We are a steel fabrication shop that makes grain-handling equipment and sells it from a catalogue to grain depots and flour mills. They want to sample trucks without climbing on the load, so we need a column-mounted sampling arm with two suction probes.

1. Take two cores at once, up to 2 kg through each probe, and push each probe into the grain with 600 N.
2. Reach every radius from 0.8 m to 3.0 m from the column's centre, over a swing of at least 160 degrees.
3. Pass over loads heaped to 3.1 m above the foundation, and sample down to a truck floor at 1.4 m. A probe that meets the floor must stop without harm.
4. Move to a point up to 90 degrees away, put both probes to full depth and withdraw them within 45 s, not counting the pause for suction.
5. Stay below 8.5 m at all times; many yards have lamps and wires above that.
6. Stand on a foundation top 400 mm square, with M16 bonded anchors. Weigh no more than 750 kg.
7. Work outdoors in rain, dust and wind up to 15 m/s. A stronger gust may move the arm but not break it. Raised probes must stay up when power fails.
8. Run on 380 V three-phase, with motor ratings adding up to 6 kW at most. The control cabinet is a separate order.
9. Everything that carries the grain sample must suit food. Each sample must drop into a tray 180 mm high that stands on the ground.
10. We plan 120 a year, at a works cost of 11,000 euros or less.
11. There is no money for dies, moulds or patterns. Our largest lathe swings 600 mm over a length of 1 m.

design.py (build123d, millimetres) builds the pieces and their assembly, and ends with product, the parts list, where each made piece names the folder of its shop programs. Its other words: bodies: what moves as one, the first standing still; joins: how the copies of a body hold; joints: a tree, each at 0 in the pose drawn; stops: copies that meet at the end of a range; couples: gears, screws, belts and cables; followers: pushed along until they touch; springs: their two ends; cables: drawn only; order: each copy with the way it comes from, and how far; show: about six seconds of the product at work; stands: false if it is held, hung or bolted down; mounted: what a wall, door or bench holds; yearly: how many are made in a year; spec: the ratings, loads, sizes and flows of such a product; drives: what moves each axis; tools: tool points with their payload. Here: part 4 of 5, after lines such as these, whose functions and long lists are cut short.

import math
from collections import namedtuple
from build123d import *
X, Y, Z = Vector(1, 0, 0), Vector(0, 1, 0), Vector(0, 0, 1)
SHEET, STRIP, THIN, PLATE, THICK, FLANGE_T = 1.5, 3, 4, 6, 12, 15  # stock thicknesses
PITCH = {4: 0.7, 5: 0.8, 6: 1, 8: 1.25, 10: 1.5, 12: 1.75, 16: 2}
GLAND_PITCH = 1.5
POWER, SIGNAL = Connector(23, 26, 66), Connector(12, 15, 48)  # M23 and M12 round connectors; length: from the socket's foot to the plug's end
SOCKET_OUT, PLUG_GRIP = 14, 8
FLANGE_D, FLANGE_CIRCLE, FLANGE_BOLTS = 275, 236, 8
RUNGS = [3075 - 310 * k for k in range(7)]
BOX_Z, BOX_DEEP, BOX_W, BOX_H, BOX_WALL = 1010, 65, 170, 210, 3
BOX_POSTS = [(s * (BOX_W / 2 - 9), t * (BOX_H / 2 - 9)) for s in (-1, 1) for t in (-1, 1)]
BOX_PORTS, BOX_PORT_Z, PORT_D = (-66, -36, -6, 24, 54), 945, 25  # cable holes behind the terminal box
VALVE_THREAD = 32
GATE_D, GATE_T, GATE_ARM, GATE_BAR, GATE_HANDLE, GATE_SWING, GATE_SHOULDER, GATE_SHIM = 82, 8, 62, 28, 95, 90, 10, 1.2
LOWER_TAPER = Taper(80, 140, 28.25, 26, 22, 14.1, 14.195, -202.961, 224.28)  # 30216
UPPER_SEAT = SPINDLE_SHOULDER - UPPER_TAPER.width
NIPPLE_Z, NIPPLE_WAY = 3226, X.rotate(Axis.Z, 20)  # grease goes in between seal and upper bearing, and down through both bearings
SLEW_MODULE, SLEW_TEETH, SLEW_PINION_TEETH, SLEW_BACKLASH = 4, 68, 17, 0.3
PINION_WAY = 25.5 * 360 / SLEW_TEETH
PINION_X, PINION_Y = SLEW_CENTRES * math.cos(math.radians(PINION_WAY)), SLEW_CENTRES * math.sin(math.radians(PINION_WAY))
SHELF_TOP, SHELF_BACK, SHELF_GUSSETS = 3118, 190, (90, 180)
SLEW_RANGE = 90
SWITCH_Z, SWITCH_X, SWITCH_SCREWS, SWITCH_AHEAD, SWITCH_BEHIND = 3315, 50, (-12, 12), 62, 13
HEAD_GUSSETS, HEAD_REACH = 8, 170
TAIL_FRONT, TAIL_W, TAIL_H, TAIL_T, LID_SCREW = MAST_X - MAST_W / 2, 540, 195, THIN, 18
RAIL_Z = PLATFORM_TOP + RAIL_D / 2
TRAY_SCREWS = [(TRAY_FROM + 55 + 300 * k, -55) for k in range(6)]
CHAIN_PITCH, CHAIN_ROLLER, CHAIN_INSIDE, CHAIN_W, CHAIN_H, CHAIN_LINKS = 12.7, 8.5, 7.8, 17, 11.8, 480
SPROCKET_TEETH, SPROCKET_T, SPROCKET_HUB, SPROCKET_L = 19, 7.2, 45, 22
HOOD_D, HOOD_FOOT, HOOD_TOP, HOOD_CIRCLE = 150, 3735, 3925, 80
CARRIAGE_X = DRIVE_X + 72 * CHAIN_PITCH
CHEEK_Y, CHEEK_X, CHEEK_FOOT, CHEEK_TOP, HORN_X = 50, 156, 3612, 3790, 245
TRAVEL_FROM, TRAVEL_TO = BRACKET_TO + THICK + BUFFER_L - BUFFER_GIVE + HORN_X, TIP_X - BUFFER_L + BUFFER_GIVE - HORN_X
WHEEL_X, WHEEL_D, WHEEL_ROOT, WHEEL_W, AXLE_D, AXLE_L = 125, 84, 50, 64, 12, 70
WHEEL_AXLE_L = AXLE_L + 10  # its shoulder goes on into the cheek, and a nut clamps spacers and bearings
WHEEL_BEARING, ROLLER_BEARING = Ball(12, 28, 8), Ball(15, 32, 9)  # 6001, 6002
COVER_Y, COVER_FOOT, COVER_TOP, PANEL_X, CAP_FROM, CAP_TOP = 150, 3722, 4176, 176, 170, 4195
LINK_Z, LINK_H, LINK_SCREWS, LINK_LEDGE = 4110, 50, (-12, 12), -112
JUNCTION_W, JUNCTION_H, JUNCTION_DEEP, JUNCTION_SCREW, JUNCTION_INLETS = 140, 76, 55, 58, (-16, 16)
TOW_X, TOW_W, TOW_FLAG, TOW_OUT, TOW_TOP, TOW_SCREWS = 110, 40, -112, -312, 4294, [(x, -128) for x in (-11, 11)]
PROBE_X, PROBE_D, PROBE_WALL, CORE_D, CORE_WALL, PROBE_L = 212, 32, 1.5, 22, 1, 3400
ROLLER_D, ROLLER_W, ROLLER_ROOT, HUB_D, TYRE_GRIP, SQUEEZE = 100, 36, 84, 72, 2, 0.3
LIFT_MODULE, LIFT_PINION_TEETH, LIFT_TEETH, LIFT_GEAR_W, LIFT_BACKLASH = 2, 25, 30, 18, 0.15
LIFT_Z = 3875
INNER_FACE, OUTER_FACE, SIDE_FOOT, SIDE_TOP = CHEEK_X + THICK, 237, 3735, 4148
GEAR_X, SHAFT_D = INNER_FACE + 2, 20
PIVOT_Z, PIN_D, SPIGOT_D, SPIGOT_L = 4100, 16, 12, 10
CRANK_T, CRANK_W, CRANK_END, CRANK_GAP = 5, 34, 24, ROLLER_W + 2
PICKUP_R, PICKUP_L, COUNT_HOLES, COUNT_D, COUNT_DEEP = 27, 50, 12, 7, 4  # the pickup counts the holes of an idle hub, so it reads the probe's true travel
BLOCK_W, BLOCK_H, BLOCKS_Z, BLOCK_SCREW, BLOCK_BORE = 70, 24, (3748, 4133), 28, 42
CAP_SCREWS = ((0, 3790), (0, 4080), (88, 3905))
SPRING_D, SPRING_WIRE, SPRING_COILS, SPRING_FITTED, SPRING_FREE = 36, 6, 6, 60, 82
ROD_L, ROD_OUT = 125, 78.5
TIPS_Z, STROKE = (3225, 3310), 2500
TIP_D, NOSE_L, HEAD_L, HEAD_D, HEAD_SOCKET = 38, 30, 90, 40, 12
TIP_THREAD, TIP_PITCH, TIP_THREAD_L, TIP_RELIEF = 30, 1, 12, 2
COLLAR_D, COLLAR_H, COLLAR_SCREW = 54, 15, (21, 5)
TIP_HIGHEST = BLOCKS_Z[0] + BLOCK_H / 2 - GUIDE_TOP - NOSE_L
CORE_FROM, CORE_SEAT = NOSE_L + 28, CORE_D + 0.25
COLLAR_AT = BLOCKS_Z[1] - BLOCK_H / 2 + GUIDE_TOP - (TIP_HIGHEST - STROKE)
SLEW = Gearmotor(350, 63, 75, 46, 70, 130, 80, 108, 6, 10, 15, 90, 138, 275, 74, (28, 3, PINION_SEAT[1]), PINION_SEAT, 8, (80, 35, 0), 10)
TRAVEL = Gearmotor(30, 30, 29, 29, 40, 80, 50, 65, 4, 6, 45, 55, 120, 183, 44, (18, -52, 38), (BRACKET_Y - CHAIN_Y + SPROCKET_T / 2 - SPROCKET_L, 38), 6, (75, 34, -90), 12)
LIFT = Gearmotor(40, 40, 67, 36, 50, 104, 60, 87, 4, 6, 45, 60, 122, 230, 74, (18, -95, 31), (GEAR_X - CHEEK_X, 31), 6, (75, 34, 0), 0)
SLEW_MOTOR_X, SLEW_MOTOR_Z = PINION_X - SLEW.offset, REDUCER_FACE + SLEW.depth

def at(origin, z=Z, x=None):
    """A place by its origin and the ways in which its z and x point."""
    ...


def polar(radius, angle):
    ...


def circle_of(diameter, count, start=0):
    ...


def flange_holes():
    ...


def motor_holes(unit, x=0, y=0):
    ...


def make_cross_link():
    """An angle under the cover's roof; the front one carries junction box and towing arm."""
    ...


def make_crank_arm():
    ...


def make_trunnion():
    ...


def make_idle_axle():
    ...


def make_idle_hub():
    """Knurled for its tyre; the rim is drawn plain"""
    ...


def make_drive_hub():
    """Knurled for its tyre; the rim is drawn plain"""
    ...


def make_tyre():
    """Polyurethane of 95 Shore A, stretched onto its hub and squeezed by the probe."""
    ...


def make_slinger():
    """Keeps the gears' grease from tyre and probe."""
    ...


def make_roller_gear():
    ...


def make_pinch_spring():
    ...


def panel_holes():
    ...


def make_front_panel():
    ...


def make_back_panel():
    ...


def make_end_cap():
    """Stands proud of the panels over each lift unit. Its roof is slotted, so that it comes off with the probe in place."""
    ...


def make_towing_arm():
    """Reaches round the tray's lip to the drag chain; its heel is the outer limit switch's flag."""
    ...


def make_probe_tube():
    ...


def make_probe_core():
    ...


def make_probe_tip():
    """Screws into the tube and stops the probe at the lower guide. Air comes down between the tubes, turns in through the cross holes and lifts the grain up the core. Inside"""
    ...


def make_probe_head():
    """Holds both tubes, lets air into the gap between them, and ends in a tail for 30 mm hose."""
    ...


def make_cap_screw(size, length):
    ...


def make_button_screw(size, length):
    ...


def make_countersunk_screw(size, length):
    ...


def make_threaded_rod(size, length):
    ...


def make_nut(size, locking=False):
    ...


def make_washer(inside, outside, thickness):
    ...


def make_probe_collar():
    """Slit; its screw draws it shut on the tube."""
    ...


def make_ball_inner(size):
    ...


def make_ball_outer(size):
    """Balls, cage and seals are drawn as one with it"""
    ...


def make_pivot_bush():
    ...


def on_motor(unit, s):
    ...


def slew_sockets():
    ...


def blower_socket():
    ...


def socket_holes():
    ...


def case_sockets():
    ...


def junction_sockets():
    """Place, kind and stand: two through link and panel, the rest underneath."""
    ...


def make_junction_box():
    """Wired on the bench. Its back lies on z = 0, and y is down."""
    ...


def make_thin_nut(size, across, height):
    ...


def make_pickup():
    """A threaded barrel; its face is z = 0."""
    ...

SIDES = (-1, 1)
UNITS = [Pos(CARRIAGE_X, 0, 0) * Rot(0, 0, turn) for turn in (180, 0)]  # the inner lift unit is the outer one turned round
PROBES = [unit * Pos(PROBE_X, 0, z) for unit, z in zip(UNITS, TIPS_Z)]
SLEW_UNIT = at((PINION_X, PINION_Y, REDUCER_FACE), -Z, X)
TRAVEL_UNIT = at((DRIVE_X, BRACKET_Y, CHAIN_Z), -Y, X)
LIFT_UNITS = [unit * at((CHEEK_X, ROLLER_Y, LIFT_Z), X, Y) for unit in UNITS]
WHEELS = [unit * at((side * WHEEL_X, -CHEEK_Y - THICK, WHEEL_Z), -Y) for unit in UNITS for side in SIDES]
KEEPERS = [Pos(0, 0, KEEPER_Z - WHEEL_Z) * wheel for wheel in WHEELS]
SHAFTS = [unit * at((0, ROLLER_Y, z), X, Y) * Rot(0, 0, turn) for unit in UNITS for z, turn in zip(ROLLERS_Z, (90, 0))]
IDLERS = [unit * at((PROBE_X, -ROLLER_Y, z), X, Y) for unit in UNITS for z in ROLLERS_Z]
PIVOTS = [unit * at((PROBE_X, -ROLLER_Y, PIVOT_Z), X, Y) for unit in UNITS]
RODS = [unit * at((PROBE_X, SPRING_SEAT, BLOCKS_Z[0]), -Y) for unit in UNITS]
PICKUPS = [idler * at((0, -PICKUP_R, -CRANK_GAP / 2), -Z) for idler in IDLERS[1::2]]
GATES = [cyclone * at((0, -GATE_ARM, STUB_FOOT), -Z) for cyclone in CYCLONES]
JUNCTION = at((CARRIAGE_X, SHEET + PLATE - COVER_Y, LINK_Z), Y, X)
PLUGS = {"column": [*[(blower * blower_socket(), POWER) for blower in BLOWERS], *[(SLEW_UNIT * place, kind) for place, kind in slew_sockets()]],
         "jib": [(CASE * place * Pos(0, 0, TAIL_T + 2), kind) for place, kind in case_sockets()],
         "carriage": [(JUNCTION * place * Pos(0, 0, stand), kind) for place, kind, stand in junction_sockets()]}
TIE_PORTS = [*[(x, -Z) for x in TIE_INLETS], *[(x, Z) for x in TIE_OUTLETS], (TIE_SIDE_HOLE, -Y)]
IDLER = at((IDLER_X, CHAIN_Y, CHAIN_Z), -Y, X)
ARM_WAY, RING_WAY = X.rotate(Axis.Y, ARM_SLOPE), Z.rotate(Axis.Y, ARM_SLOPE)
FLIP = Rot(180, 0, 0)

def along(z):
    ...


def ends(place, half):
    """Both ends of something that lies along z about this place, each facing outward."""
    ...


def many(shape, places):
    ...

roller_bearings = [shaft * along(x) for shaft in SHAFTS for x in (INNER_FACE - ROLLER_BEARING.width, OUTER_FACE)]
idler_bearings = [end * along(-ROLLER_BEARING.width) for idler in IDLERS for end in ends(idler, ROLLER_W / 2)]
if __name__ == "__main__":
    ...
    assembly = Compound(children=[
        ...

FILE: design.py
        *many(make_roller_gear(), [shaft * along(GEAR_X) for shaft in SHAFTS]),  # Roller gear
        *many(make_slinger(), [shaft * along(PROBE_X - ROLLER_W / 2 - SHEET) for shaft in SHAFTS]),  # Slinger
        *many(make_drive_hub(), [shaft * along(PROBE_X - ROLLER_W / 2) for shaft in SHAFTS]),  # Drive hub
        *many(make_idle_hub(), [idler * along(-ROLLER_W / 2) for idler in IDLERS]),  # Idle hub
        *many(make_tyre(), [place * along(-ROLLER_W / 2) for place in [shaft * along(PROBE_X) for shaft in SHAFTS] + IDLERS]),  # Roller tyre
        *many(make_ball_outer(ROLLER_BEARING), roller_bearings + idler_bearings),  # Roller bearing outer ring
        *many(make_ball_inner(ROLLER_BEARING), roller_bearings + idler_bearings),  # Roller bearing inner ring
        *many(make_idle_axle(), [idler * along(-CRANK_GAP / 2) for idler in IDLERS]),  # Idle axle
        *many(make_washer(15.1, 21, 1), [end for idler in IDLERS for end in ends(idler, ROLLER_W / 2)]),  # Shim ring
        *many(make_crank_arm(), [pivot * along(x) for pivot in PIVOTS for x in (-CRANK_GAP / 2 - CRANK_T, CRANK_GAP / 2)]),  # Crank arm
        *many(make_pivot_bush(), [end * FLIP for pivot in PIVOTS for end in ends(pivot, CRANK_GAP / 2 + CRANK_T)]),  # Pivot bush
        *many(make_button_screw(8, 16), [end for idler in IDLERS for end in ends(idler, CRANK_GAP / 2 + CRANK_T)]),  # Idle axle screw
        *many(make_trunnion(), [pivot * Pos(0, BLOCKS_Z[0] - PIVOT_Z, -CRANK_GAP / 2) for pivot in PIVOTS]),  # Trunnion
        *many(make_button_screw(8, 16), [end for pivot in PIVOTS for end in ends(pivot * Pos(0, BLOCKS_Z[0] - PIVOT_Z, 0), CRANK_GAP / 2 + CRANK_T)]),  # Trunnion screw
        *many(make_pickup(), PICKUPS),  # Depth pickup
        *many(make_thin_nut(12, 18, 6), [pickup * along(CRANK_T) for pickup in PICKUPS]),  # Pickup nut
        *many(make_threaded_rod(10, ROD_L), [rod * along(ROD_OUT) for rod in RODS]),  # Pull rod
        *many(make_pinch_spring(), RODS),  # Pinch spring
        *many(make_washer(10.5, 36, 3), [rod * along(SPRING_FITTED) for rod in RODS]),  # Spring washer
        *many(make_nut(10, True), [rod * along(SPRING_FITTED + 3) for rod in RODS]),  # Spring nut
        *many(make_cross_link(), [unit * at((0, 0, LINK_Z), X, Y) for unit in UNITS]),  # Cross link
        *many(make_countersunk_screw(6, 20), [unit * at((side * (CHEEK_X + THICK / 2), SHEET - COVER_Y, LINK_Z + z), -Y) for unit in UNITS for side in SIDES for z in LINK_SCREWS]),  # Link screw
        JUNCTION * make_junction_box(),  # Junction box-1
        *many(make_countersunk_screw(6, 16), [JUNCTION * at((side * JUNCTION_SCREW, 0, -PLATE), -Z) for side in SIDES]),  # Junction box screw
        UNITS[0] * at((0, 0, COVER_FOOT), X, Y) * make_back_panel(),  # Back panel-1
        UNITS[1] * at((0, 0, COVER_FOOT), X, Y) * make_front_panel(),  # Front panel-1
        *many(make_button_screw(6, 10), [unit * at((x, -COVER_Y, z), -Y) for unit in UNITS for x, z in panel_holes()]),  # Panel screw
        at((CARRIAGE_X + TOW_X, 0, COVER_TOP), X, Y) * make_towing_arm(),  # Towing arm-1
        *many(make_button_screw(6, 12), [Pos(CARRIAGE_X + TOW_X + x, y, COVER_TOP + THIN) for x, y in TOW_SCREWS]),  # Towing arm screw
        *many(make_end_cap(), [unit * at((OUTER_FACE + THICK, 0, COVER_FOOT), X, Y) for unit in UNITS]),  # End cap
        *many(make_button_screw(6, 10), [unit * at((OUTER_FACE + THICK + SHEET, y, z), X) for unit in UNITS for y, z in CAP_SCREWS]),  # End cap screw

        *many(make_probe_tip(), PROBES),  # Probe tip
        *many(make_probe_tube(), [probe * along(NOSE_L) for probe in PROBES]),  # Probe tube
        *many(make_probe_core(), [probe * along(CORE_FROM) for probe in PROBES]),  # Probe core
        *many(make_probe_head(), [probe * along(PROBE_L - HEAD_L) for probe in PROBES]),  # Probe head
        *many(make_probe_collar(), [probe * along(COLLAR_AT) for probe in PROBES]),  # Probe collar
        *many(make_cap_screw(6, 16), [probe * at((*COLLAR_SCREW, COLLAR_AT + COLLAR_H / 2), Y) for probe in PROBES]),  # Collar screw
    ])


# ---------------------------------------------------------------- product

ORANGE, BRIGHT, ZINC = "#fb7a3e paint", "stainless steel", "zinc steel"
MILD, SHEET_STEEL, STAINLESS = "mild steel S235", "steel DC01", "stainless steel 304"


def n(name, *numbers):
    """Names of copies; one number means all from 1 to it."""
    return [f"{name}-{k}" for k in (range(1, numbers[0] + 1) if len(numbers) == 1 else numbers)]


def nth(name, k, each=1, after=0):
    """The copies that belong to the k-th of several like units."""
    return [f"{name}-{after + k * each + i + 1}" for i in range(each)]


def made(material, finish, *names, **more):
    return {name: {"folder": name.lower().replace(" ", "_"), "material": material, "finish": finish, **more} for name in names}


def standard(size, *names, lock="thread lock"):
    """Screws are zinc plated. Those with a lock nut need no other lock; on plastic boxes and earth lugs they have a nylon patch."""
    screw = size.startswith(("ISO4017", "ISO4762", "ISO7380", "ISO10642", "ROD M10"))
    return {name: {"bought": f"{size} {lock}".strip(), "finish": ZINC} if screw else {"bought": size} for name in names}


def bought(what, material, finish, grams, *threads):
    return {"bought": what, "material": material, "finish": finish, "grams": grams, **({"threads": list(threads)} if threads else {})}


def thread(male, d, start, end, pitch=None):
    return {"male": male, "d": d, "pitch": pitch or PITCH[d], "from": list(start), "to": list(end)}


def socket_threads(places):
    return [thread(True, kind.thread, (place * along(stand + SOCKET_OUT - PLUG_GRIP)).position, (place * along(stand + SOCKET_OUT)).position, 1) for place, kind, stand in places]


def motor_parts(unit):
    """The travel motor has no brake; the lifts have a pickup at the probe in place of an encoder."""
    return ["reducer", "motor", "stator", "output", "rotor", *["brake"] * (unit is not TRAVEL), *["encoder"] * (unit is not LIFT)]


def gearmotor(name, unit, what, kilograms):
    """One bought unit, its mass shared out among the parts that are drawn"""
    end, top = unit.shaft[2], unit.reach + unit.length + unit.canopy
    case = [thread(False, unit.thread, (x, y, 0), (x, y, -14)) for x, y in motor_holes(unit)]
    shaft = thread(False, unit.thread, (0, 0, end), (0, 0, end - math.copysign(18, end)))
    frame = [thread(False, 6, (x - unit.offset, top, y - unit.depth), (x - unit.offset, top - unit.canopy, y - unit.depth)) for x, y in circle_of(HOOD_CIRCLE, 4, 45) if unit.canopy]
    frame += socket_threads([(place, kind, 0) for place, kind in slew_sockets() if unit is SLEW])
    parts = {"reducer": ("aluminium", "grey paint", 0.22, case), "output": ("steel", "steel", 0.08, [shaft]), "motor": ("aluminium", "grey paint", 0.18, frame),
             "stator": ("electrical steel and copper", "copper", 0.28, []), "rotor": ("steel", "steel", 0.14, []), "encoder": ("plastic", "black plastic", 0.01, []),
             "brake": ("steel", "blackened steel", 0.09, [])}
    return {f"{name} {part}": bought(what, material, finish, round(1000 * kilograms * share), *threads) for part, (material, finish, share, threads) in parts.items() if part in motor_parts(unit)}


def gearmotor_copies(name, unit, k=1):
    return [f"{name} {part}-{k}" for part in motor_parts(unit)]


def plugs_on(body):
    """The copies of the plugs on one link, in the order of their places."""
    names, counts = {}, {POWER: 0, SIGNAL: 0}
    for link, plugs in PLUGS.items():
        for _, kind in plugs:
            counts[kind] += 1
            names.setdefault(link, []).append(f"{'Large' if kind is POWER else 'Small'} plug-{counts[kind]}")
    return names[body]


BOX_NAME = "terminal box 210 x 170 x 65, IP65, with 36 double-deck terminals 1.5 mm2 and an earth terminal"

PIECES = {
    **made(MILD, ORANGE, "Base plate", "Base gusset", "Lower column", "Shoulder deck", "Shoulder plate", "Upper column", "Column flange", "Housing flange", "Ladder stile", "Ladder rung",
           "Lower ladder bracket", "Upper ladder bracket", "Hose peg", "Blower bracket", "Motor shelf", "Shelf gusset", "Seal cap", "Hub disc", "Hub sleeve", "Hub flange", "Head flange",
           "Stop lug", "Switch plate", "Head tube", "Head gusset", "Platform", "Mast", "Mast cap", "Brace", "Cross bar", "Crush sleeve", "Top bar", "Hose arm", "Hose ring", "Mast hook",
           "Tail box wall", "Tail box front", "Tail box lid", "Tail stile", "Tail rung", "Rail stop", "Rail strap", "Idler lug", "Travel bracket", "Buffer plate"),
    **made("structural steel S355", ORANGE, "Slew housing", "Spindle", "Stop post", "Tip plate", "Tip rib"),
    **made(SHEET_STEEL, ORANGE, "Slew hood", "Slew hood end", "Travel hood", "Travel hood top", "Front panel", "Back panel", "End cap"),
    **made(MILD, ZINC, "Grease shield", "Inner side plate", "Outer side plate", "Cross link", "Crank arm", "Trunnion", "Chain clip", "Slinger", "Gear guard", "Towing arm"),
    **made(MILD, "dark grey paint", "Carriage cheek", "Retainer", "Chain comb"),
    **made("steel C45", ZINC, "Stop dog", "Tension sleeve", "Pivot pin", "Idle axle", "Idle hub", "Drive hub"),
    **made("alloy steel 42CrMo4", ZINC, "Slew gear"),
    **made("alloy steel 42CrMo4", "blackened steel", "Roller shaft"),
    **made("steel C45", "blackened steel", "Slew pinion", "Roller gear", "Lift pinion"),
    **made(STAINLESS, BRIGHT, "Cyclone shell", "Cyclone cone", "Cyclone flange", "Cyclone lid", "Filter deck", "Filter skirt", "Outlet pipe", "Cyclone foot", "Cyclone rib",
           "Discharge tube", "Gate seat", "Inlet elbow", "Lower rail", "Rail plug", "Upper rail", "Upper rail end", "Cable tray", "Probe core", "Probe head"),
    **made("aluminium 6061-T6", "aluminium", "Guide block", threads=[thread(False, 10, (0, BLOCK_W / 2, BLOCK_H / 2), (0, BLOCK_BORE / 2, BLOCK_H / 2))]),
    **made(STAINLESS, BRIGHT, "Probe tube", threads=[thread(False, TIP_THREAD, (0, 0, 0), (0, 0, TIP_THREAD_L + 2), TIP_PITCH)]),
    **made(STAINLESS, BRIGHT, "Probe tip", threads=[thread(True, TIP_THREAD, (0, 0, NOSE_L + TIP_RELIEF), (0, 0, NOSE_L + TIP_THREAD_L), TIP_PITCH)]),
    **made("acetal (POM)", "white plastic", "Wheel", "Keeper roller", "Guide plate", "Discharge gate"),
    **made("TPU", "#c9962e plastic", "Roller tyre"),
    **made("rubber EPDM", "black rubber", "Cyclone gasket", "Blower seal", "Wiper"),
    **made("spring steel", ZINC, "Pinch spring"),
    # Only the end of each anchor that stands out of the foundation is drawn
    **standard("ROD M16x42", "Anchor stud"), **standard("ISO7089 M16", "Anchor washer"), **standard("ISO4032 M16", "Anchor nut"),
    **standard("ISO7380 M4x6", "Tray screw"), **standard("ISO7380 M4x10", "Box lid screw", "Socket screw", "Lid screw"),
    **standard("ISO7380 M4x10", "Drag chain screw", lock="nylon patch"), **standard("ISO7380 M4x16", "Guide screw", lock="nylon patch"), **standard("ISO7380 M6x10", "Earth screw", lock="nylon patch"),
    **standard("ISO7380 M4x35", "Sensor screw", lock="nylon patch"), **standard("ISO7380 M6x12", "Guard screw", "Case screw", "Towing arm screw"),
    **standard("ISO10642 M6x16", "Foot screw", "Junction box screw"), **standard("DIN137 M8", "Gate spring washer"),
    **standard("ISO7380 M6x10", "Terminal box screw", "Slew hood screw", "Travel hood screw", "Clip screw", "Panel screw", "End cap screw"),
    **standard("ISO7380 M6x16", "End screw"), **standard("ISO7380 M6x20", "Inner block screw", "Retainer screw"), **standard("ISO10642 M6x20", "Outer block screw", "Link screw"),
    **standard("ISO7380 M8x16", "Idle axle screw", "Trunnion screw"), **standard("ISO4762 M6x10", "Gate stop screw"), **standard("ISO4762 M8x16", "Blower screw"),
    **standard("ISO4762 M4x16", "Switch screw"), **standard("ISO4762 M6x16", "Switch plate screw", "Collar screw"),
    **standard("ISO4762 M6x25", "Seal cap screw", "Reducer screw", "Cheek screw"), **standard("ISO4762 M10x35", "Gear screw"), **standard("ISO4762 M12x60", "Dog screw"),
    **standard("ISO4017 M10x30", "Slew reducer bolt"), **standard("ISO7089 M10", "Slew reducer washer", "Axle washer"),
    **standard("ISO4017 M8x50", "Tension screw", lock=""), **standard("ISO4017 M10x20", "Strap bolt", "Pinion screw"), **standard("ISO4017 M12x30", "Upper rail tip bolt"), **standard("ISO4017 M12x45", "Post bolt"),
    **standard("ISO4017 M12x50", "Flange bolt", lock=""), **standard("ISO4017 M12x80", "Idler bolt", lock=""),
    **standard("ISO4017 M12x80", "Upper rail root bolt"), **standard("ISO4017 M12x35 10.9", "Rail bolt"),
    **standard("ISO4032 M8", "Tension lock nut"), **standard("ISO4035 M12x1", "Switch nut", "Pickup nut"),
    **standard("ISO7040 M10", "Spring nut", "Axle nut"), **standard("ISO7040 M12", "Flange nut", "Idler nut"), **standard(f"ROD M10x{ROD_L}", "Pull rod"),
    **standard("BEARING 6001", "Wheel bearing outer ring", "Wheel bearing inner ring"), **standard("BEARING 6002", "Roller bearing outer ring", "Roller bearing inner ring"),
    "Upper bearing outer ring": bought("taper roller bearing 30218, 90 x 160 x 32.5", "bearing steel 100Cr6", "ground steel", 825),
    "Upper bearing inner ring": bought("taper roller bearing 30218, 90 x 160 x 32.5", "bearing steel 100Cr6", "ground steel", 1675),
    "Lower bearing outer ring": bought("taper roller bearing 30216, 80 x 140 x 28.25", "bearing steel 100Cr6", "ground steel", 528),
    "Lower bearing inner ring": bought("taper roller bearing 30216, 80 x 140 x 28.25", "bearing steel 100Cr6", "ground steel", 1072),
    "Shaft seal": bought("rotary shaft seal 105 x 130 x 12, type A, NBR", "rubber NBR", "black rubber", 70),
    "Spindle lock nut": bought("self-locking bearing nut M80 x 2, DIN 981", "steel", "blackened steel", 400, thread(False, LOWER_TAPER.bore, (0, 0, 0), (0, 0, -15), 2)),
    "Grease nipple": bought("grease nipple M6, DIN 71412 A", "steel", ZINC, 3, thread(True, 6, (0, 0, 0), (0, 0, -6))),
    "Buffer": bought("rubber buffer 20 x 15, one stud M6 x 10", "rubber", "black rubber", 12, thread(True, 6, (0, 0, 0), (0, 0, -10))),
    "Slew buffer": bought("polyurethane buffer 20 x 15, 90 Shore A, one stud M6 x 10", "TPU", "#c9962e plastic", 12, thread(True, 6, (0, 0, 0), (0, 0, -10))),
    **{name: bought("wing screw M6 x 12, DIN 316, stainless", STAINLESS, BRIGHT, 11, thread(True, 6, (0, 0, 0), (0, 0, -12))) for name in ("Lid wing screw", "Filter wing screw")},
    "Sensor spacer": bought("round spacer M4 x 8, bore 4.3, outside 8, aluminium", "aluminium", "aluminium", 1),
    "Gate shim": bought("shim ring DIN 988 8 x 14 x 1.2", "steel", "steel", 1),
    "Gate pivot": bought("shoulder screw 8 x 10, M6, ISO 7379, stainless, thread lock", STAINLESS, BRIGHT, 11, thread(True, 6, (0, 0, -GATE_SHOULDER), (0, 0, -GATE_SHOULDER - 11))),
    "Wheel axle": bought("shoulder screw 12 x 80, M10, ISO 7379, 12.9", "steel", "blackened steel", 94, thread(True, 10, (0, 0, -WHEEL_AXLE_L), (0, 0, -WHEEL_AXLE_L - 16))),
    "Keeper axle": bought("shoulder screw 12 x 70, M10, ISO 7379, 12.9, thread lock", "steel", "blackened steel", 85, thread(True, 10, (0, 0, -AXLE_L), (0, 0, -AXLE_L - 16))),
    "Key": bought("parallel key DIN6885 A 6 x 6 x 14, steel C45", "steel C45", "steel", 4),
    **{name: bought("extra large washer 10.5 x 36 x 3", "steel", ZINC, 22) for name in ("Pinion washer", "Spring washer")},
    "End washer": bought("extra large washer M6, ISO 7094", "steel", ZINC, 5),
    "Shim ring": bought("shim ring DIN 988 15 x 21 x 1", "steel", "steel", 1),
    "Wheel spacer": bought("spacer sleeve 12.2 x 17 x 6", "steel", ZINC, 5),
    "Bearing spacer": bought("spacer sleeve 12.2 x 17 x 48", "steel", ZINC, 41),
    "Pivot bush": bought("flanged plain bush 16 x 18 x 6, flange 24, plastic", "acetal (POM)", "grey plastic", 1),
    "Probe collar": bought("slit clamp collar 32 x 54 x 15, stainless", STAINLESS, BRIGHT, 165, thread(False, 6, (COLLAR_SCREW[0], -1, COLLAR_H / 2), (COLLAR_SCREW[0], -13, COLLAR_H / 2))),
    **gearmotor("Slew", SLEW, "three-phase brake motor 0.55 kW 1400 rpm 380 V with two-stage worm gearbox size 63, 350:1, 230 N m, torque limiter set to 300 N m, brake 5 N m, encoder, "
                "PTC thermal protector, M23 and M12 sockets", 21),
    **gearmotor("Travel", TRAVEL, "three-phase motor 0.25 kW 1400 rpm 380 V with worm gearbox 30:1, 20 N m, encoder, PTC thermal protector", 7),
    **gearmotor("Lift", LIFT, "three-phase brake motor 0.37 kW 2800 rpm 380 V with worm gearbox 40:1, 34 N m, brake 4 N m, PTC thermal protector", 9),
    "Chain": bought("roller chain 08B-1, simplex, 480 pitches", "steel", "grey steel", 4250),
    "Drive sprocket": bought("sprocket 08B-1, 19 teeth, bore 18, keyway 6", "steel C45", "steel", 390),
    "Idler sprocket": bought("idler sprocket 08B-1, 19 teeth, with sealed ball bearing, bore 12", "steel", "steel", 260),
    "Idler inner race": bought("idler sprocket 08B-1, 19 teeth, with sealed ball bearing, bore 12", "steel", "steel", 70),
    "Blower": bought("two-stage side-channel blower 2.2 kW 380 V, 150 m3/h, 33 kPa, flange mounted, with thermal protector and M23 socket", "aluminium", "#d9d4c4 paint", 27000,
                     *socket_threads([(blower_socket(), POWER, 0)])),
    "Relief valve": bought("vacuum relief valve M32 x 1.5, set to 30 kPa, with sealing ring", "aluminium", "aluminium", 160, thread(True, VALVE_THREAD, (0, 0, 0), (0, 0, -12), GLAND_PITCH)),
    "Valve nut": bought("hex lock nut M32x1.5, stainless", STAINLESS, BRIGHT, 15, thread(False, VALVE_THREAD, (0, 0, 0), (0, 0, 6), GLAND_PITCH)),
    "Dust filter": bought("pleated filter cartridge 112 x 100, antistatic, washable, 0.25 m2, with three-hole flange and gasket", "PA6", "white", 320),
    "Hose cuff": bought("antistatic food-grade suction hose 30 x 38, its plain end", "TPU", "#c9c9ce plastic", 25),
    "Hose clip": bought("worm-drive hose clip 32 to 50, DIN 3017, stainless", STAINLESS, BRIGHT, 25),
    "Terminal box": bought(BOX_NAME, "aluminium", "light grey paint", 900, *[thread(False, 4, hole, Vector(hole) + X * (BOX_WALL + 1)) for hole in socket_holes()],
                           *[thread(False, 4, (x, y, BOX_DEEP - BOX_WALL), (x, y, BOX_DEEP - BOX_WALL - 12)) for x, y in BOX_POSTS]),
    "Terminal row": bought(BOX_NAME, "PA6", "grey plastic", 330),
    "Terminal box lid": bought(BOX_NAME, "aluminium", "light grey paint", 290),
    "Earth lug": bought("crimp ring terminal M6, bare, 2.5 mm2", "copper", "tin", 1),
    # Only the end brackets of the drag chain are drawn, and its cables between them
    "Drag chain end": bought("drag chain 24 x 32 for side mounting, bend radius 100, 1470 long, with both end brackets", "PA6", "black plastic", 12),
    "Platform grommet": bought("split sealing grommet for a 50 mm hole, three cables 13, 11 and 6", "rubber EPDM", "black rubber", 70),
    "Lid seal": bought("self-adhesive EPDM sponge tape 8 x 6", "foam", "black foam", 4),
    "Emergency stop": bought("emergency stop mushroom button, one piece, key release, M22 x 1, 2 NC", "PA6", "red plastic", 60, thread(True, 22, (0, 0, 0), (0, 0, -12), 1)),
    "Panel nut": bought("hex panel nut M22x1, nickel-plated brass", "brass", "nickel", 4, thread(False, 22, (0, 0, 0), (0, 0, 3), 1)),
    "Supply socket": bought("heavy-duty modular panel connector size 24 B, keyed, 32 power pins 500 V 16 A, 42 signal pins, Ethernet and earth, IP65", "aluminium", "grey paint", 300),
    "Terminal case": bought("terminal box 420 x 80 x 150, IP65, with 40 terminals 1.5 mm2, an earth terminal, five M23 and five M12 sockets", "aluminium", "light grey paint", 2600,
                            *socket_threads([(place, kind, TAIL_T + 2) for place, kind in case_sockets()])),
    "Junction box": bought("junction box 140 x 76 x 55, IP65, with 26 terminals 1.5 mm2, four M23 and six M12 sockets", "aluminium", "light grey paint", 780, *socket_threads(junction_sockets()),
                           *[thread(False, 6, (side * JUNCTION_SCREW, 0, 0), (side * JUNCTION_SCREW, 0, 12)) for side in SIDES]),
    **{name: bought(what, "zinc", "nickel", grams, thread(False, kind.thread, (0, 0, SOCKET_OUT - PLUG_GRIP), (0, 0, SOCKET_OUT), 1)) for name, what, grams, kind in (
        ("Large plug", "round cable plug M23, screened, IP67, with the coded insert for its cable", 110, POWER), ("Small plug", "round cable plug M12, screened, coded, IP67", 30, SIGNAL))},
    "Large gland": bought("cable gland M25 x 1.5, nylon, IP68", "PA6", "light grey plastic", 22, thread(True, 25, (0, 0, 0), (0, 0, -7), GLAND_PITCH)),
    "Small gland": bought("cable gland M20 x 1.5, nylon, IP68", "PA6", "light grey plastic", 13, thread(True, 20, (0, 0, 0), (0, 0, -9), GLAND_PITCH)),
    "Box grommet": bought("thin-wall cable grommet for a 25 mm hole, bore 22, 9 mm panel", "rubber EPDM", "black rubber", 2),
    "Rail grommet": bought("thin-wall cable grommet for a 25 mm hole, bore 22, 4 mm panel", "rubber EPDM", "black rubber", 1),
    "Slot liner": bought("oval grommet 44 x 87, 8 mm panel", "rubber EPDM", "light grey rubber", 5),
    "Ring liner": bought("hose guard grommet for an 84 mm bore, 30 long", "rubber EPDM", "light grey rubber", 16),
    "Hand hole cap": bought("blind grommet for a 50 mm hole, 6 mm panel", "rubber EPDM", "black rubber", 22),
    "Depth pickup": bought("two-channel gear-tooth pickup M12, 24 V, IP67", "brass", "nickel", 30, thread(True, SIGNAL.thread, (0, 0, 0), (0, 0, PICKUP_L), 1)),
    "Slew limit switch": bought("inductive proximity switch M12, 24 V, 8 mm range", "brass", "nickel", 35, thread(True, 12, (0, 0, SWITCH_BEHIND), (0, 0, -50), 1)),
    "Inner limit switch": bought("photoelectric sensor with background suppression, 24 V, set to 140 mm, IP67", "zinc", "grey paint", 140),
    "Outer limit switch": bought("inductive limit switch, 24 V, 15 mm range, IP67", "PBT-GF30", "grey plastic", 90),
    "Probe sensor": bought("inductive proximity sensor, flat, 24 V, 3 mm range on stainless steel, IP67", "zinc", "nickel", 25),
    "Camera": bought("outdoor bullet camera 24 V on an M8 stem", "aluminium", "light grey paint", 350, thread(True, 8, (0, 0, 0), (0, 0, 10))),
}

LIFTS = ("inner", "outer")


def lift_bodies(k, name):
    idle = [nth("Roller bearing outer ring", 2 * k + i, 2, 8) + nth("Idle hub", 2 * k + i) + nth("Roller tyre", 2 * k + i, 1, 4) for i in (0, 1)]
    driven = [[copy for piece, each in (("Roller shaft", 1), ("Key", 2), ("Roller gear", 1), ("Slinger", 1), ("Drive hub", 1), ("Roller tyre", 1), ("Roller bearing inner ring", 2))
               for copy in nth(piece, 2 * k + i, each)] for i in (0, 1)]
    arm = [copy for piece, each in (("Crank arm", 2), ("Pivot bush", 2), ("Idle axle", 2), ("Shim ring", 4), ("Idle axle screw", 4), ("Trunnion", 1), ("Trunnion screw", 2),
                                   ("Depth pickup", 1), ("Pickup nut", 1))
           for copy in nth(piece, k, each)]
    return {f"{name} probe": [f"{piece}-{k + 1}" for piece in ("Probe tube", "Probe tip", "Probe core", "Probe head", "Probe collar", "Collar screw", "Hose cuff", "Hose clip")],
            f"{name} pinion": [f"Lift output-{k + 1}", f"Lift pinion-{k + 1}", f"End washer-{k + 2}", f"End screw-{k + 2}"],
            f"{name} rotor": [f"Lift rotor-{k + 1}"],
            f"{name} lower roller": driven[0], f"{name} upper roller": driven[1],
            f"{name} crank": arm + nth("Roller bearing inner ring", k, 4, 8),
            f"{name} lower idler": idle[0], f"{name} upper idler": idle[1]}


def all_of(**counts):
    return [copy for piece, count in counts.items() for copy in n(piece.replace("_", " "), count)]


BODIES = {
    "column": ["Base plate-1"],
    "jib": [*all_of(Spindle=1, Grease_shield=1, Spindle_lock_nut=1, Upper_bearing_inner_ring=1, Lower_bearing_inner_ring=1, Hub_disc=1, Hub_sleeve=1, Hub_flange=1, Head_flange=1, Slew_gear=1,
                    Gear_screw=6, Stop_dog=2, Dog_screw=2, Head_tube=1, Head_gusset=HEAD_GUSSETS, Platform=1, Platform_grommet=1, Mast=2, Mast_cap=2, Brace=2, Cross_bar=1, Crush_sleeve=1, Ring_liner=1, Rail_grommet=len(TIE_PORTS), Top_bar=1, Hose_arm=1,
                    Hose_ring=1, Mast_hook=1, Tail_box_wall=1, Tail_box_front=1, Tail_box_lid=1, Lid_seal=2, Lid_screw=2, Terminal_case=1, Case_screw=2, Tail_stile=2,
                    Tail_rung=3, Rail_stop=2, Lower_rail=2, Rail_plug=2, Rail_bolt=8, Rail_strap=4, Strap_bolt=16, Upper_rail=1, Upper_rail_end=2, Upper_rail_root_bolt=1,
                    Upper_rail_tip_bolt=1, Cable_tray=1, Tray_screw=len(TRAY_SCREWS), Drag_chain_end=1, Drag_chain_screw=2, Inner_limit_switch=1, Outer_limit_switch=1, Switch_screw=4, Tip_plate=1, Tip_rib=2, Idler_lug=1, Camera=1,
                    Idler_inner_race=1, Idler_bolt=1, Tension_sleeve=1, Idler_nut=1, Tension_screw=1, Tension_lock_nut=1, Travel_bracket=1, Buffer_plate=1, Travel_reducer=1,
                    Travel_motor=1, Travel_stator=1, Travel_encoder=1, Reducer_screw=4, Chain=1, Travel_hood=1, Travel_hood_top=1, Travel_hood_screw=4, Buffer=2),
            *nth("Flange bolt", 1, 8), *nth("Flange nut", 1, 8), *plugs_on("jib"), "Earth lug-2", "Earth screw-2"],
    "slew pinion": all_of(Slew_output=1, Slew_pinion=1, Pinion_washer=1, Pinion_screw=1),
    "slew rotor": ["Slew rotor-1"],
    "drive sprocket": all_of(Travel_output=1, Drive_sprocket=1, End_washer=1, End_screw=1),
    "travel rotor": ["Travel rotor-1"],
    "idler sprocket": ["Idler sprocket-1"],
    "carriage": [*all_of(Carriage_cheek=2, Retainer=1, Retainer_screw=4, Chain_comb=1, Chain_clip=1, Clip_screw=2, Wheel_bearing_inner_ring=8, Wheel_spacer=4, Bearing_spacer=4,
                         Wheel_axle=4, Axle_washer=4, Axle_nut=4, Keeper_axle=4,
                         Inner_side_plate=2, Outer_side_plate=2, Cheek_screw=8, Guide_block=4, Wiper=4, Guide_plate=4, Guide_screw=8, Inner_block_screw=8, Outer_block_screw=8, Probe_sensor=4,
                         Sensor_spacer=8, Sensor_screw=8, Pivot_pin=4, Lift_reducer=2, Lift_motor=2, Lift_stator=2, Lift_brake=2, Roller_bearing_outer_ring=8, Pull_rod=2,
                         Pinch_spring=2, Spring_washer=2, Spring_nut=2, Cross_link=2, Link_screw=8, Junction_box=1, Junction_box_screw=2, Front_panel=1, Back_panel=1, Panel_screw=8,
                         Towing_arm=1, Towing_arm_screw=2, End_cap=2, End_cap_screw=6),
                 *nth("Reducer screw", 0, 8, 4), *plugs_on("carriage"), "Drag chain end-2", *nth("Drag chain screw", 1, 2), "Earth lug-3", "Earth screw-3"],
    **{f"gate {k + 1}": nth("Discharge gate", k) + nth("Gate shim", k) for k in range(2)},
    **{f"wheel {k + 1}": nth("Wheel", k) + nth("Wheel bearing outer ring", k, 2) for k in range(4)},
    **{f"keeper {k + 1}": nth("Keeper roller", k) for k in range(4)},
    **{body: copies for k, name in enumerate(LIFTS) for body, copies in lift_bodies(k, name).items()},
}


def xyz(vector):
    return [round(v, 4) for v in Vector(vector)]


def way_of(place):
    return place.z_axis.direction


def hinge(body, on, place, **more):
    return {"name": body, "type": "hinge", "on": on, "moves": body, "at": xyz(place.position), "axis": xyz(way_of(place)), **more}


def lift_joints(k, name):
    low = TIP_HIGHEST - STROKE - TIPS_Z[k]
    return [{"name": f"{name} probe", "type": "slide", "on": "carriage", "moves": f"{name} probe", "at": xyz((UNITS[k] * Pos(PROBE_X, 0, LIFT_Z)).position), "axis": [0, 0, 1],
             "range": [low, low + STROKE]},
            hinge(f"{name} pinion", "carriage", LIFT_UNITS[k]), hinge(f"{name} rotor", "carriage", LIFT_UNITS[k] * on_motor(LIFT, 0)),
            hinge(f"{name} crank", "carriage", PIVOTS[k], range=[-0.5, 0.3]),  # its swing with a probe in; with none it closes until the spring is slack
            *[hinge(f"{name} {level} roller", "carriage", SHAFTS[2 * k + i] * along(PROBE_X)) for i, level in enumerate(("lower", "upper"))],
            *[hinge(f"{name} {level} idler", f"{name} crank", IDLERS[2 * k + i]) for i, level in enumerate(("lower", "upper"))]]


JOINTS = [
    {"name": "slew", "type": "hinge", "on": "column", "moves": "jib", "at": [0, 0, UPPER_SEAT], "axis": [0, 0, 1], "range": [-SLEW_RANGE, SLEW_RANGE]},
    hinge("slew pinion", "column", Pos(PINION_X, PINION_Y, SLEW_MOTOR_Z)), hinge("slew rotor", "column", SLEW_UNIT * on_motor(SLEW, 0)),
    {"name": "travel", "type": "slide", "on": "jib", "moves": "carriage", "at": [CARRIAGE_X, 0, RAIL_Z], "axis": [1, 0, 0], "range": [TRAVEL_FROM - CARRIAGE_X, TRAVEL_TO - CARRIAGE_X]},
    hinge("drive sprocket", "jib", TRAVEL_UNIT), hinge("travel rotor", "jib", TRAVEL_UNIT * on_motor(TRAVEL, 0)), hinge("idler sprocket", "jib", IDLER),
    *[hinge(f"{name} {k + 1}", "carriage", place * along(AXLE_L - WHEEL_W / 2)) for name, places in (("wheel", WHEELS), ("keeper", KEEPERS)) for k, place in enumerate(places)],
    *[joint for k, name in enumerate(LIFTS) for joint in lift_joints(k, name)],
    *[hinge(f"gate {k + 1}", "column", gate, range=[0, GATE_SWING], holds_by=[f"Gate spring washer-{k + 1}", f"Gate shim-{k + 1}"]) for k, gate in enumerate(GATES)],
]


def lift_couples(k, name):
    tube, pinion = f"Probe tube-{k + 1}", f"Lift pinion-{k + 1}"
    return [{"follows": f"{name} lower roller", "drive": f"{name} probe", "between": [f"Roller tyre-{2 * k + 1}", tube], "friction": True},
            {"follows": f"{name} pinion", "drive": f"{name} lower roller", "ratio": -LIFT_TEETH / LIFT_PINION_TEETH, "between": [pinion, f"Roller gear-{2 * k + 1}"]},
            {"follows": f"{name} upper roller", "drive": f"{name} pinion", "ratio": -LIFT_PINION_TEETH / LIFT_TEETH, "between": [f"Roller gear-{2 * k + 2}", pinion]},
            {"follows": f"{name} rotor", "drive": f"{name} pinion", "ratio": LIFT.ratio, "between": [f"Lift rotor-{k + 1}", f"Lift output-{k + 1}"], "unit": True},
            *[{"follows": f"{name} {level} idler", "drive": f"{name} probe", "between": [f"Roller tyre-{2 * k + 5 + i}", tube], "friction": True} for i, level in enumerate(("lower", "upper"))]]


COUPLES = [
    {"follows": "slew pinion", "drive": "slew", "ratio": -SLEW_TEETH / SLEW_PINION_TEETH, "between": ["Slew pinion-1", "Slew gear-1"]},
    {"follows": "slew rotor", "drive": "slew pinion", "ratio": SLEW.ratio, "between": ["Slew rotor-1", "Slew output-1"], "unit": True},
    {"follows": "drive sprocket", "drive": "travel", "ratio": 360 / (SPROCKET_TEETH * CHAIN_PITCH), "between": ["Drive sprocket-1", "Chain comb-1"], "belt": "Chain-1"},
    {"follows": "idler sprocket", "drive": "drive sprocket", "between": ["Idler sprocket-1", "Drive sprocket-1"], "belt": "Chain-1"},
    {"follows": "travel rotor", "drive": "drive sprocket", "ratio": TRAVEL.ratio, "between": ["Travel rotor-1", "Travel output-1"], "unit": True},
    *[{"follows": f"wheel {k + 1}", "drive": "travel", "between": [f"Wheel-{k + 1}", f"Lower rail-{2 - k // 2}"], "friction": True} for k in range(4)],
    *[couple for k, name in enumerate(LIFTS) for couple in lift_couples(k, name)],
]


def joined(how, firsts, seconds):
    """Each of the first copies to each of the second."""
    listed = lambda copies: [copies] if isinstance(copies, str) else copies
    return [[a, b, how] for a in listed(firsts) for b in listed(seconds)]


def paired(how, firsts, seconds):
    """The first copies shared out evenly among the second."""
    return [[a, seconds[k * len(seconds) // len(firsts)], how] for k, a in enumerate(firsts)]


JOINS = [
    # MAG fillet welds on the painted frames
    *joined("weld", ["Lower column-1", *n("Base gusset", 8)], "Base plate-1"),
    *joined("weld", [*n("Base gusset", 8), "Shoulder deck-1", "Lower ladder bracket-1", *n("Hose peg", 2), *n("Blower bracket", 2)], "Lower column-1"),
    *joined("weld", ["Upper column-1", *n("Shoulder plate", 4)], "Shoulder deck-1"),
    *joined("weld", [*n("Shoulder plate", 4), "Column flange-1", "Upper ladder bracket-1"], "Upper column-1"),
    *joined("weld", n("Ladder stile", 2), ["Lower ladder bracket-1", "Upper ladder bracket-1", *n("Ladder rung", len(RUNGS))]),
    *joined("weld", ["Housing flange-1", "Motor shelf-1", "Stop lug-1", *n("Shelf gusset", 2)], "Slew housing-1"), *joined("weld", ["Stop lug-1", *n("Shelf gusset", 2)], "Motor shelf-1"),
    *joined("weld", ["Hub disc-1", "Hub flange-1"], ["Hub sleeve-1", "Spindle-1"]),
    ["Head flange-1", "Head tube-1", "weld"], ["Head tube-1", "Platform-1", "weld"], *joined("weld", n("Head gusset", HEAD_GUSSETS), ["Head tube-1", "Platform-1"]),
    *joined("weld", [*all_of(Mast=2, Brace=2, Rail_stop=2, Tail_stile=2), "Tail box wall-1", "Tail box front-1", "Travel bracket-1"], "Platform-1"),
    *paired("weld", n("Mast cap", 2), n("Mast", 2)), *paired("weld", n("Brace", 2), n("Mast", 2)), *joined("weld", ["Cross bar-1", "Top bar-1"], n("Mast", 2)),
    ["Crush sleeve-1", "Cross bar-1", "weld"], ["Hose arm-1", "Mast-1", "weld"], ["Hose ring-1", "Hose arm-1", "weld"], ["Mast hook-1", "Mast-2", "weld"], ["Tail box front-1", "Tail box wall-1", "weld"],
    *joined("weld", n("Tail stile", 2), ["Tail box wall-1", *n("Tail rung", 3)]), ["Buffer plate-1", "Travel bracket-1", "weld"],
    *joined("weld", [*n("Tip rib", 2), "Idler lug-1"], "Tip plate-1"), ["Chain comb-1", "Retainer-1", "weld"],
    # TIG welds on sheet and stainless steel
    ["Slew hood end-1", "Slew hood-1", "weld"], ["Travel hood top-1", "Travel hood-1", "weld"],
    *[join for a, others in (("Cyclone shell", ("Cyclone cone", "Cyclone flange", "Filter deck", "Inlet elbow", "Outlet pipe", "Cyclone rib")), ("Filter deck", ("Filter skirt",)),
                             ("Cyclone foot", ("Outlet pipe", "Cyclone rib")), ("Discharge tube", ("Cyclone cone", "Gate seat"))) for b in others for join in paired("weld", n(b, 2), n(a, 2))],
    *paired("weld", n("Rail plug", 2), n("Lower rail", 2)), *joined("weld", n("Upper rail end", 2), "Upper rail-1"),
    *paired("weld", n("Probe head", 2), n("Probe tube", 2)), *paired("weld", n("Probe core", 2), n("Probe head", 2)),
    # seats
    *joined("press", ["Upper bearing outer ring-1", "Lower bearing outer ring-1"], "Slew housing-1"), *joined("press", ["Upper bearing inner ring-1", "Lower bearing inner ring-1"], "Spindle-1"),
    ["Shaft seal-1", "Seal cap-1", "press"], ["Platform grommet-1", "Platform-1", "press"],
    *paired("press", n("Wheel bearing outer ring", 8), n("Wheel", 4)),
    *paired("press", n("Pivot pin", 4), n("Inner side plate", 2)), *paired("press", n("Pivot bush", 4), n("Crank arm", 4)),
    *paired("press", n("Roller gear", 4), n("Roller shaft", 4)), *paired("press", n("Drive hub", 4), n("Roller shaft", 4)),
    *paired("press", n("Roller tyre", 8), n("Drive hub", 4) + n("Idle hub", 4)), *paired("press", n("Roller bearing inner ring", 8), n("Roller shaft", 4)),
    *paired("press", nth("Roller bearing outer ring", 1, 8), n("Idle hub", 4)),
    # Hoses are soft, and are pushed on by hand
    *paired("press", n("Hose cuff", 4), n("Probe head", 2) + n("Inlet elbow", 2)), *paired("clamp", n("Hose clip", 4), n("Hose cuff", 4)),
    *[[f"Rail strap-{k + 1}", f"Lower rail-{k % 2 + 1}", "clamp"] for k in range(4)], *paired("clamp", n("Probe collar", 2), n("Probe tube", 2)),
    *joined("glue", n("Lid seal", 2), "Tail box lid-1"),
]


def put(copies, way=None, travel=60):
    step = {"put": [copies] if isinstance(copies, str) else copies}
    return step if way is None else {**step, "from": xyz(way), "travel": travel}


def slip_in(copies, *moves):
    """From its place outward: along its axis, then sideways."""
    return {"put": copies, "path": [xyz(move) for move in moves]}


def round_flange(name, first, lift):
    return [slip_in([f"{name}-{first + k}"], Z * lift, Vector(hole) * 1.2) for k, hole in enumerate(flange_holes())]


def each(copies, ways, travel=60):
    return [put(copy, way, travel) for copy, way in zip(copies, ways)]


def group(name, way, travel, *steps):
    """Built aside, then brought in as one."""
    return [{"group": name, "steps": list(steps)}, put(f"@{name}", way, travel)]


def bearing(name, k):
    return [f"{name} bearing outer ring-{k}", f"{name} bearing inner ring-{k}"]


def cyclone_steps(k, side):
    one = lambda name: f"{name}-{k + 1}"
    return [*group(f"cyclone {k + 1}", Y, 120, put(one("Cyclone shell")),
                   *group(f"filter deck {k + 1}", Z, 160, put(one("Filter deck")), put(one("Filter skirt"), -Z)), put(one("Inlet elbow"), Y, 80), put(one("Outlet pipe"), -Y),
                   put(one("Cyclone rib"), -Y), put(one("Cyclone foot"), -Y), put(one("Cyclone flange"), Z), put(one("Cyclone cone"), -Z), put(one("Discharge tube"), -Z), put(one("Gate seat"), -Z),
                   *[put(one(piece), -Z, 30) for piece in ("Gate stop screw", "Discharge gate", "Gate shim", "Gate spring washer", "Gate pivot")]),
            put(nth("Foot screw", k, 4), -Y), put(one("Blower seal"), -Y), put(one("Blower"), -Y, 100), put(nth("Blower screw", k, 4), -Y, 120),
            put(one("Dust filter"), Z, 180), put(nth("Filter wing screw", k, 3), Z, 80), put(one("Cyclone gasket"), Z),
            *group(f"cyclone lid {k + 1}", Z, 60, put(one("Cyclone lid")), put(one("Relief valve"), Z), put(one("Valve nut"), -Z)), put(nth("Lid wing screw", k, 3), Z),
            put(f"Hose cuff-{k + 3}", X * -side), put(f"Hose clip-{k + 3}", X * -side)]


def plug_steps(body, first, last, travel=20):
    return each(plugs_on(body)[first:last], [way_of(place) for place, _ in PLUGS[body][first:last]], travel)


def lift_frame_steps(k, out):
    blocks = [step for i in (0, 1) for step in group(
        f"guide {2 * k + i + 1}", out, 80, put(nth("Guide block", 2 * k + i)),
        *[put(nth(piece, 2 * k + i, count), Z * SIDES[i]) for piece, count in (("Wiper", 1), ("Guide plate", 1), ("Guide screw", 2), ("Sensor spacer", 2), ("Probe sensor", 1), ("Sensor screw", 2))])]
    return [*group(f"lift frame {k + 1}", out, 200, put(nth("Inner side plate", k)), put(nth("Pivot pin", k, 2), out), *blocks, put(nth("Inner block screw", k, 4), -out),
                   put(gearmotor_copies("Lift", LIFT, k + 1), -out), put(nth("Reducer screw", k, 4, 4), out, 90), put(nth("Lift pinion", k), out, 90),
                   put(nth("End washer", k, 1, 1), out, 70), put(nth("End screw", k, 1, 1), out, 70)),
            put(nth("Cheek screw", k, 4), out, 110)]


def roller_steps(k, out):
    """The spring nut only goes on here; it is drawn up to the fitted length once the probe is in"""
    across, steps, idlers = Z.cross(out), [], []
    for i in (2 * k, 2 * k + 1):
        steps += group(f"driven roller {i + 1}", out, 110, put(nth("Roller shaft", i)), put(nth("Slinger", i), out), put(nth("Key", i, 2), SHAFTS[i].x_axis.direction, 20), put(nth("Roller gear", i), -out),
                       put(nth("Drive hub", i), out), put(nth("Roller tyre", i), out), put(bearing("Roller", 2 * i + 1), -out), put(bearing("Roller", 2 * i + 2), out))
        idlers += [*group(f"idle roller {i + 1}", out, 50, put(nth("Idle hub", i)), put(nth("Roller tyre", i, 1, 4), out), put(bearing("Roller", 2 * i + 9), -out),
                          put(bearing("Roller", 2 * i + 10), out), put(nth("Idle axle", i), out), put(f"Shim ring-{2 * i + 1}", -out), put(f"Shim ring-{2 * i + 2}", out)),
                   put(f"Idle axle screw-{2 * i + 1}", -out)]
    return [*steps,
            *group(f"crank {k + 1}", out, 110, put(f"Crank arm-{2 * k + 1}"), put(f"Pivot bush-{2 * k + 1}", -out), *idlers, put(nth("Trunnion", k), out),
                   put(f"Trunnion screw-{2 * k + 1}", -out), put(f"Crank arm-{2 * k + 2}", out), put(f"Pivot bush-{2 * k + 2}", out),
                   put([*n("Idle axle screw", 4 * k + 2, 4 * k + 4), f"Trunnion screw-{2 * k + 2}"], out), put(nth("Depth pickup", k), -out), put(nth("Pickup nut", k), -out)),
            put(nth("Outer side plate", k), out), put(nth("Outer block screw", k, 4), out), *[put(nth(piece, k), -across, 130) for piece in ("Pull rod", "Pinch spring", "Spring washer", "Spring nut")]]


def wheel_steps(k, out):
    return [*group(f"wheel set {k + 1}", out, 100, put(nth("Wheel", k)), put(bearing("Wheel", 2 * k + 1), -out), put(nth("Bearing spacer", k), out, 80), put(bearing("Wheel", 2 * k + 2), out),
                   put(nth("Wheel axle", k), out, 110), put(nth("Wheel spacer", k), -out)),
            put(nth("Axle washer", k), -out, 20), put(nth("Axle nut", k), -out, 20), put(nth("Keeper roller", k), out, 100), put(nth("Keeper axle", k), out, 100)]


def probe_steps(k):
    one = lambda name: f"{name}-{k + 1}"
    return [*group(f"probe {k + 1}", Z, 1100, put(one("Probe tube")), put(one("Probe core"), Z, PROBE_L), put(one("Probe head"), Z, 120), put(one("Probe collar"), -Z, PROBE_L),
                   put(one("Collar screw"), Y * SIDES[k], 40), put(one("Hose cuff"), Z), put(one("Hose clip"), Z)), put(one("Probe tip"), -Z)]


OUTWARD = [X, Y, -X, -Y]
ORDER = [
    put("Base plate-1"), put("Lower column-1", Z), *[put(nth("Base gusset", k, 2), way, 80) for k, way in enumerate(OUTWARD)], put("Shoulder deck-1", Z), put("Upper column-1", Z),
    *each(n("Shoulder plate", 4), OUTWARD), put("Column flange-1", Z), put(["Lower ladder bracket-1", "Upper ladder bracket-1", *n("Hose peg", 2)], Y), put(n("Ladder stile", 2), Y),
    put(n("Ladder rung", len(RUNGS)), Y), *each(n("Blower bracket", 2), (-X, X)),
    put(n("Anchor stud", 12), Z, 130), put(n("Anchor washer", 12), Z, 120), put(n("Anchor nut", 12), Z, 120),
    *group("slewing joint", Z, 300,
           put("Slew housing-1"), put("Housing flange-1", -Z, 180), put("Motor shelf-1", Vector(*polar(1, PINION_WAY)), 150),
           *each(n("Shelf gusset", 2), [Vector(*polar(1, way)) for way in SHELF_GUSSETS], 200), put("Stop lug-1", Y, 120), put("Grease nipple-1", NIPPLE_WAY, 25), put(bearing("Upper", 1), Z),
           put("Seal cap-1", Z), put("Shaft seal-1", Z), put(n("Seal cap screw", 4), Z), put(gearmotor_copies("Slew", SLEW), Z, 200),
           *[slip_in(n(name, SLEW.bolts), -Z * 34, Vector(polar(200, PINION_WAY))) for name in ("Slew reducer washer", "Slew reducer bolt")],
           put("Slew pinion-1", Z), put("Pinion washer-1", Z), put("Pinion screw-1", Z),
           *group("spindle", Z, 480, put("Spindle-1"), put("Hub disc-1", Z, 150), put("Hub sleeve-1", Z, 150), put("Hub flange-1", Z),
                  *group("gear", -Z, 480, put("Slew gear-1"), put(n("Stop dog", 2), Z), put(n("Dog screw", 2), Z, 80)), put(n("Gear screw", 6), -Z)),
           put(bearing("Lower", 1), -Z, 80), put("Grease shield-1", -Z), put("Spindle lock nut-1", -Z),
           *group("stop post", Y, 120, put("Stop post-1"), *each(n("Slew buffer", 2), (-X, X)), put("Switch plate-1", Y), put(n("Switch plate screw", 2), Y),
                  put(n("Slew limit switch", 2), Y, 90), put(n("Switch nut", 1, 3), -Y, 90), put(n("Switch nut", 2, 4), Y, 30)),
           put(n("Post bolt", 2), X),
           *group("slew hood", -Y, 220, put("Slew hood-1"), put("Slew hood end-1", -Y)), put(n("Slew hood screw", 4), -Y)),
    *round_flange("Flange bolt", 1, -53), *round_flange("Flange nut", 1, 23),
    *group("head", Z, 100,
           put("Head flange-1"), put("Head tube-1", Z), put("Platform-1", Z), *each(n("Head gusset", HEAD_GUSSETS), [Vector(*p) for p in circle_of(2, HEAD_GUSSETS)], 320),
           put([*n("Rail stop", 2), "Travel bracket-1", "Tail box wall-1"], Z, 250), put("Tail box front-1", Z, 250), put("Buffer plate-1", X), put(n("Mast", 2), Z, 250),
           put([*n("Brace", 2), "Mast hook-1"], X, 450), put(["Cross bar-1", "Top bar-1"], X, 200), put("Crush sleeve-1", X, 80), put(n("Mast cap", 2), Z), put("Hose arm-1", -X), put("Hose ring-1", -X),
           put(n("Tail stile", 2), -X), put(n("Tail rung", 3), -X),
           put("Ring liner-1", RING_WAY), put("Platform grommet-1", Z), put("Earth lug-2", Z, 220), put("Earth screw-2", Z, 220),
           slip_in(["Terminal case-1"], -X * 22, Z * 220), put(n("Case screw", 2), Z, 220)),
    *round_flange("Flange bolt", 1 + FLANGE_BOLTS, 53), *round_flange("Flange nut", 1 + FLANGE_BOLTS, -23), put("Gear guard-1", Y, 200), put(n("Guard screw", 2), Z, 20),
    *group("tail lid", Z, 60, put("Tail box lid-1"), put(n("Lid seal", 2), -Z)), *each(n("Lid screw", 2), (-Y, Y)),
    put(gearmotor_copies("Travel", TRAVEL), Y, 120), put(n("Reducer screw", 4), -Y), put("Drive sprocket-1", -Y), put("End washer-1", -Y), put("End screw-1", -Y), put("Buffer-1", X),
    *[step for k in (1, 2) for step in group(f"rail {k}", X, 800, put(f"Lower rail-{k}"), put(f"Rail plug-{k}", X))], put(n("Rail strap", 4), Z, 90), put(n("Strap bolt", 16), Z, 90),
    *group("travel hood", Z, 220, put("Travel hood-1"), put("Travel hood top-1", Z)), put(n("Travel hood screw", 4), Z),
    *group("carriage", X, 2300,
           put("Retainer-1"), put("Chain comb-1", Z), put(n("Carriage cheek", 2), Z), put(n("Retainer screw", 4), -Z),
           *[step for k in range(4) for step in wheel_steps(k, Y * SIDES[1 - k // 2])],
           *lift_frame_steps(0, -X), *lift_frame_steps(1, X), *roller_steps(0, -X), *roller_steps(1, X),
           slip_in(["Earth lug-3"], -X * 8, -Y * 60), slip_in(["Earth screw-3"], -X * 15, -Y * 60),
           put("Cross link-1", Y), put(n("Link screw", 4), Y),
           *group("junction", -Y, 80, put("Cross link-2"), put("Junction box-1", Y), put(n("Junction box screw", 2), -Y)), put(nth("Link screw", 1, 4), -Y),
           *plug_steps("carriage", 2, None)),
    *group("upper rail", X, 3600, put("Upper rail-1"), *each(n("Upper rail end", 2), (-X, X)), *each(n("Rail grommet", len(TIE_PORTS)), [way for _, way in TIE_PORTS], 30),
           put("Cable tray-1", Z), put(n("Tray screw", len(TRAY_SCREWS)), Z, 80), put("Drag chain end-1", Z), put(n("Drag chain screw", 2), Z),
           put("Outer limit switch-1", -Y), put(n("Switch screw", 3, 4), -Y)),
    put("Upper rail root bolt-1", -X, 100), put("Inner limit switch-1", -Z), put(n("Switch screw", 2), -Z),
    *group("tip post", X, 120, put("Tip plate-1"), put("Idler lug-1", X), *each(n("Tip rib", 2), (-Y, Y)), put(["Idler inner race-1", "Idler sprocket-1"], X, 100),
           slip_in(["Idler bolt-1"], -Y * 82, X * 100), put("Tension sleeve-1", Y), put("Idler nut-1", Y), put("Tension lock nut-1", -X), put("Tension screw-1", -X), put("Buffer-2", -X),
           put("Camera-1", -Z)),
    put([*n("Rail bolt", 8), "Upper rail tip bolt-1"], X, 120), {"put": ["Chain-1"], "in_place": "threaded"},
    slip_in(["Chain clip-1"], Y * 22, X * 300, -Z * 100), put(n("Clip screw", 2), Z, 600),
    put("Back panel-1", Y, 180), put(n("Panel screw", 4), Y), put("Front panel-1", -Y, 180), put(nth("Panel screw", 1, 4), -Y),
    *group("towing arm", -Y, 80, put("Towing arm-1"), put("Drag chain end-2", -Z, 20), put(nth("Drag chain screw", 1, 2), -Z, 45)), put(n("Towing arm screw", 2), Z, 90),
    *each(n("End cap", 2), (-X, X), 100), put(n("End cap screw", 3), -X), put(nth("End cap screw", 1, 3), X),
    *probe_steps(0), *probe_steps(1), put("Slot liner-1", Z), *cyclone_steps(0, -1), *cyclone_steps(1, 1),
    *group("terminal box", -X, 80, put(["Terminal box-1", "Terminal row-1"]), put(["Emergency stop-1", "Supply socket-1"], Y, 80), put(n("Socket screw", 4), Y),
           slip_in(["Panel nut-1"], -Y * 48, -X * 60)),
    put(n("Terminal box screw", 4), -X, 80), put(n("Box grommet", len(BOX_PORTS)), -X, 80), put("Earth lug-1", -X, 80), put("Earth screw-1", -X, 80),
    put("Terminal box lid-1", -X), put(n("Box lid screw", 4), -X), put(n("Large gland", 2), -Y), put(n("Small gland", 2), Y, 40), put("Hand hole cap-1", Y, 30),
    *plug_steps("column", 0, None), *[slip_in([plug], X * 70, Z * 330, Y * 600) for plug in plugs_on("jib")], *plug_steps("carriage", 0, 2),
]


def run(body, d, *corners):
    """A cable's way along straights, with bends of a little over three diameters."""
    line, radius = [Vector(c) for c in corners], 3.15 * d
    ways = [(b - a).normalized() for a, b in zip(line, line[1:])]
    points = [(line[0], ways[0])]
    for corner, come, go in zip(line[1:], ways, ways[1:]):
        half = math.radians(come.get_angle(go)) / 2
        if half > 0.01:
            lead, middle = max(radius * math.tan(half), 1), (go - come).normalized() * radius * (1 / math.cos(half) - 1)
            points += [(corner - come * lead, come), *[(corner + middle, (come + go).normalized())] * (half > 0.4), (corner + go * lead, go)]
    points.append((line[-1], ways[-1]))
    return [[body, xyz(p), xyz(w)] for k, (p, w) in enumerate(points) if k == 0 or (p - points[k - 1][0]).length > 1.5]


def cable(d, *runs, finish="dark grey rubber"):
    return {"d": d, "finish": finish, "through": [point for part in runs for point in part]}
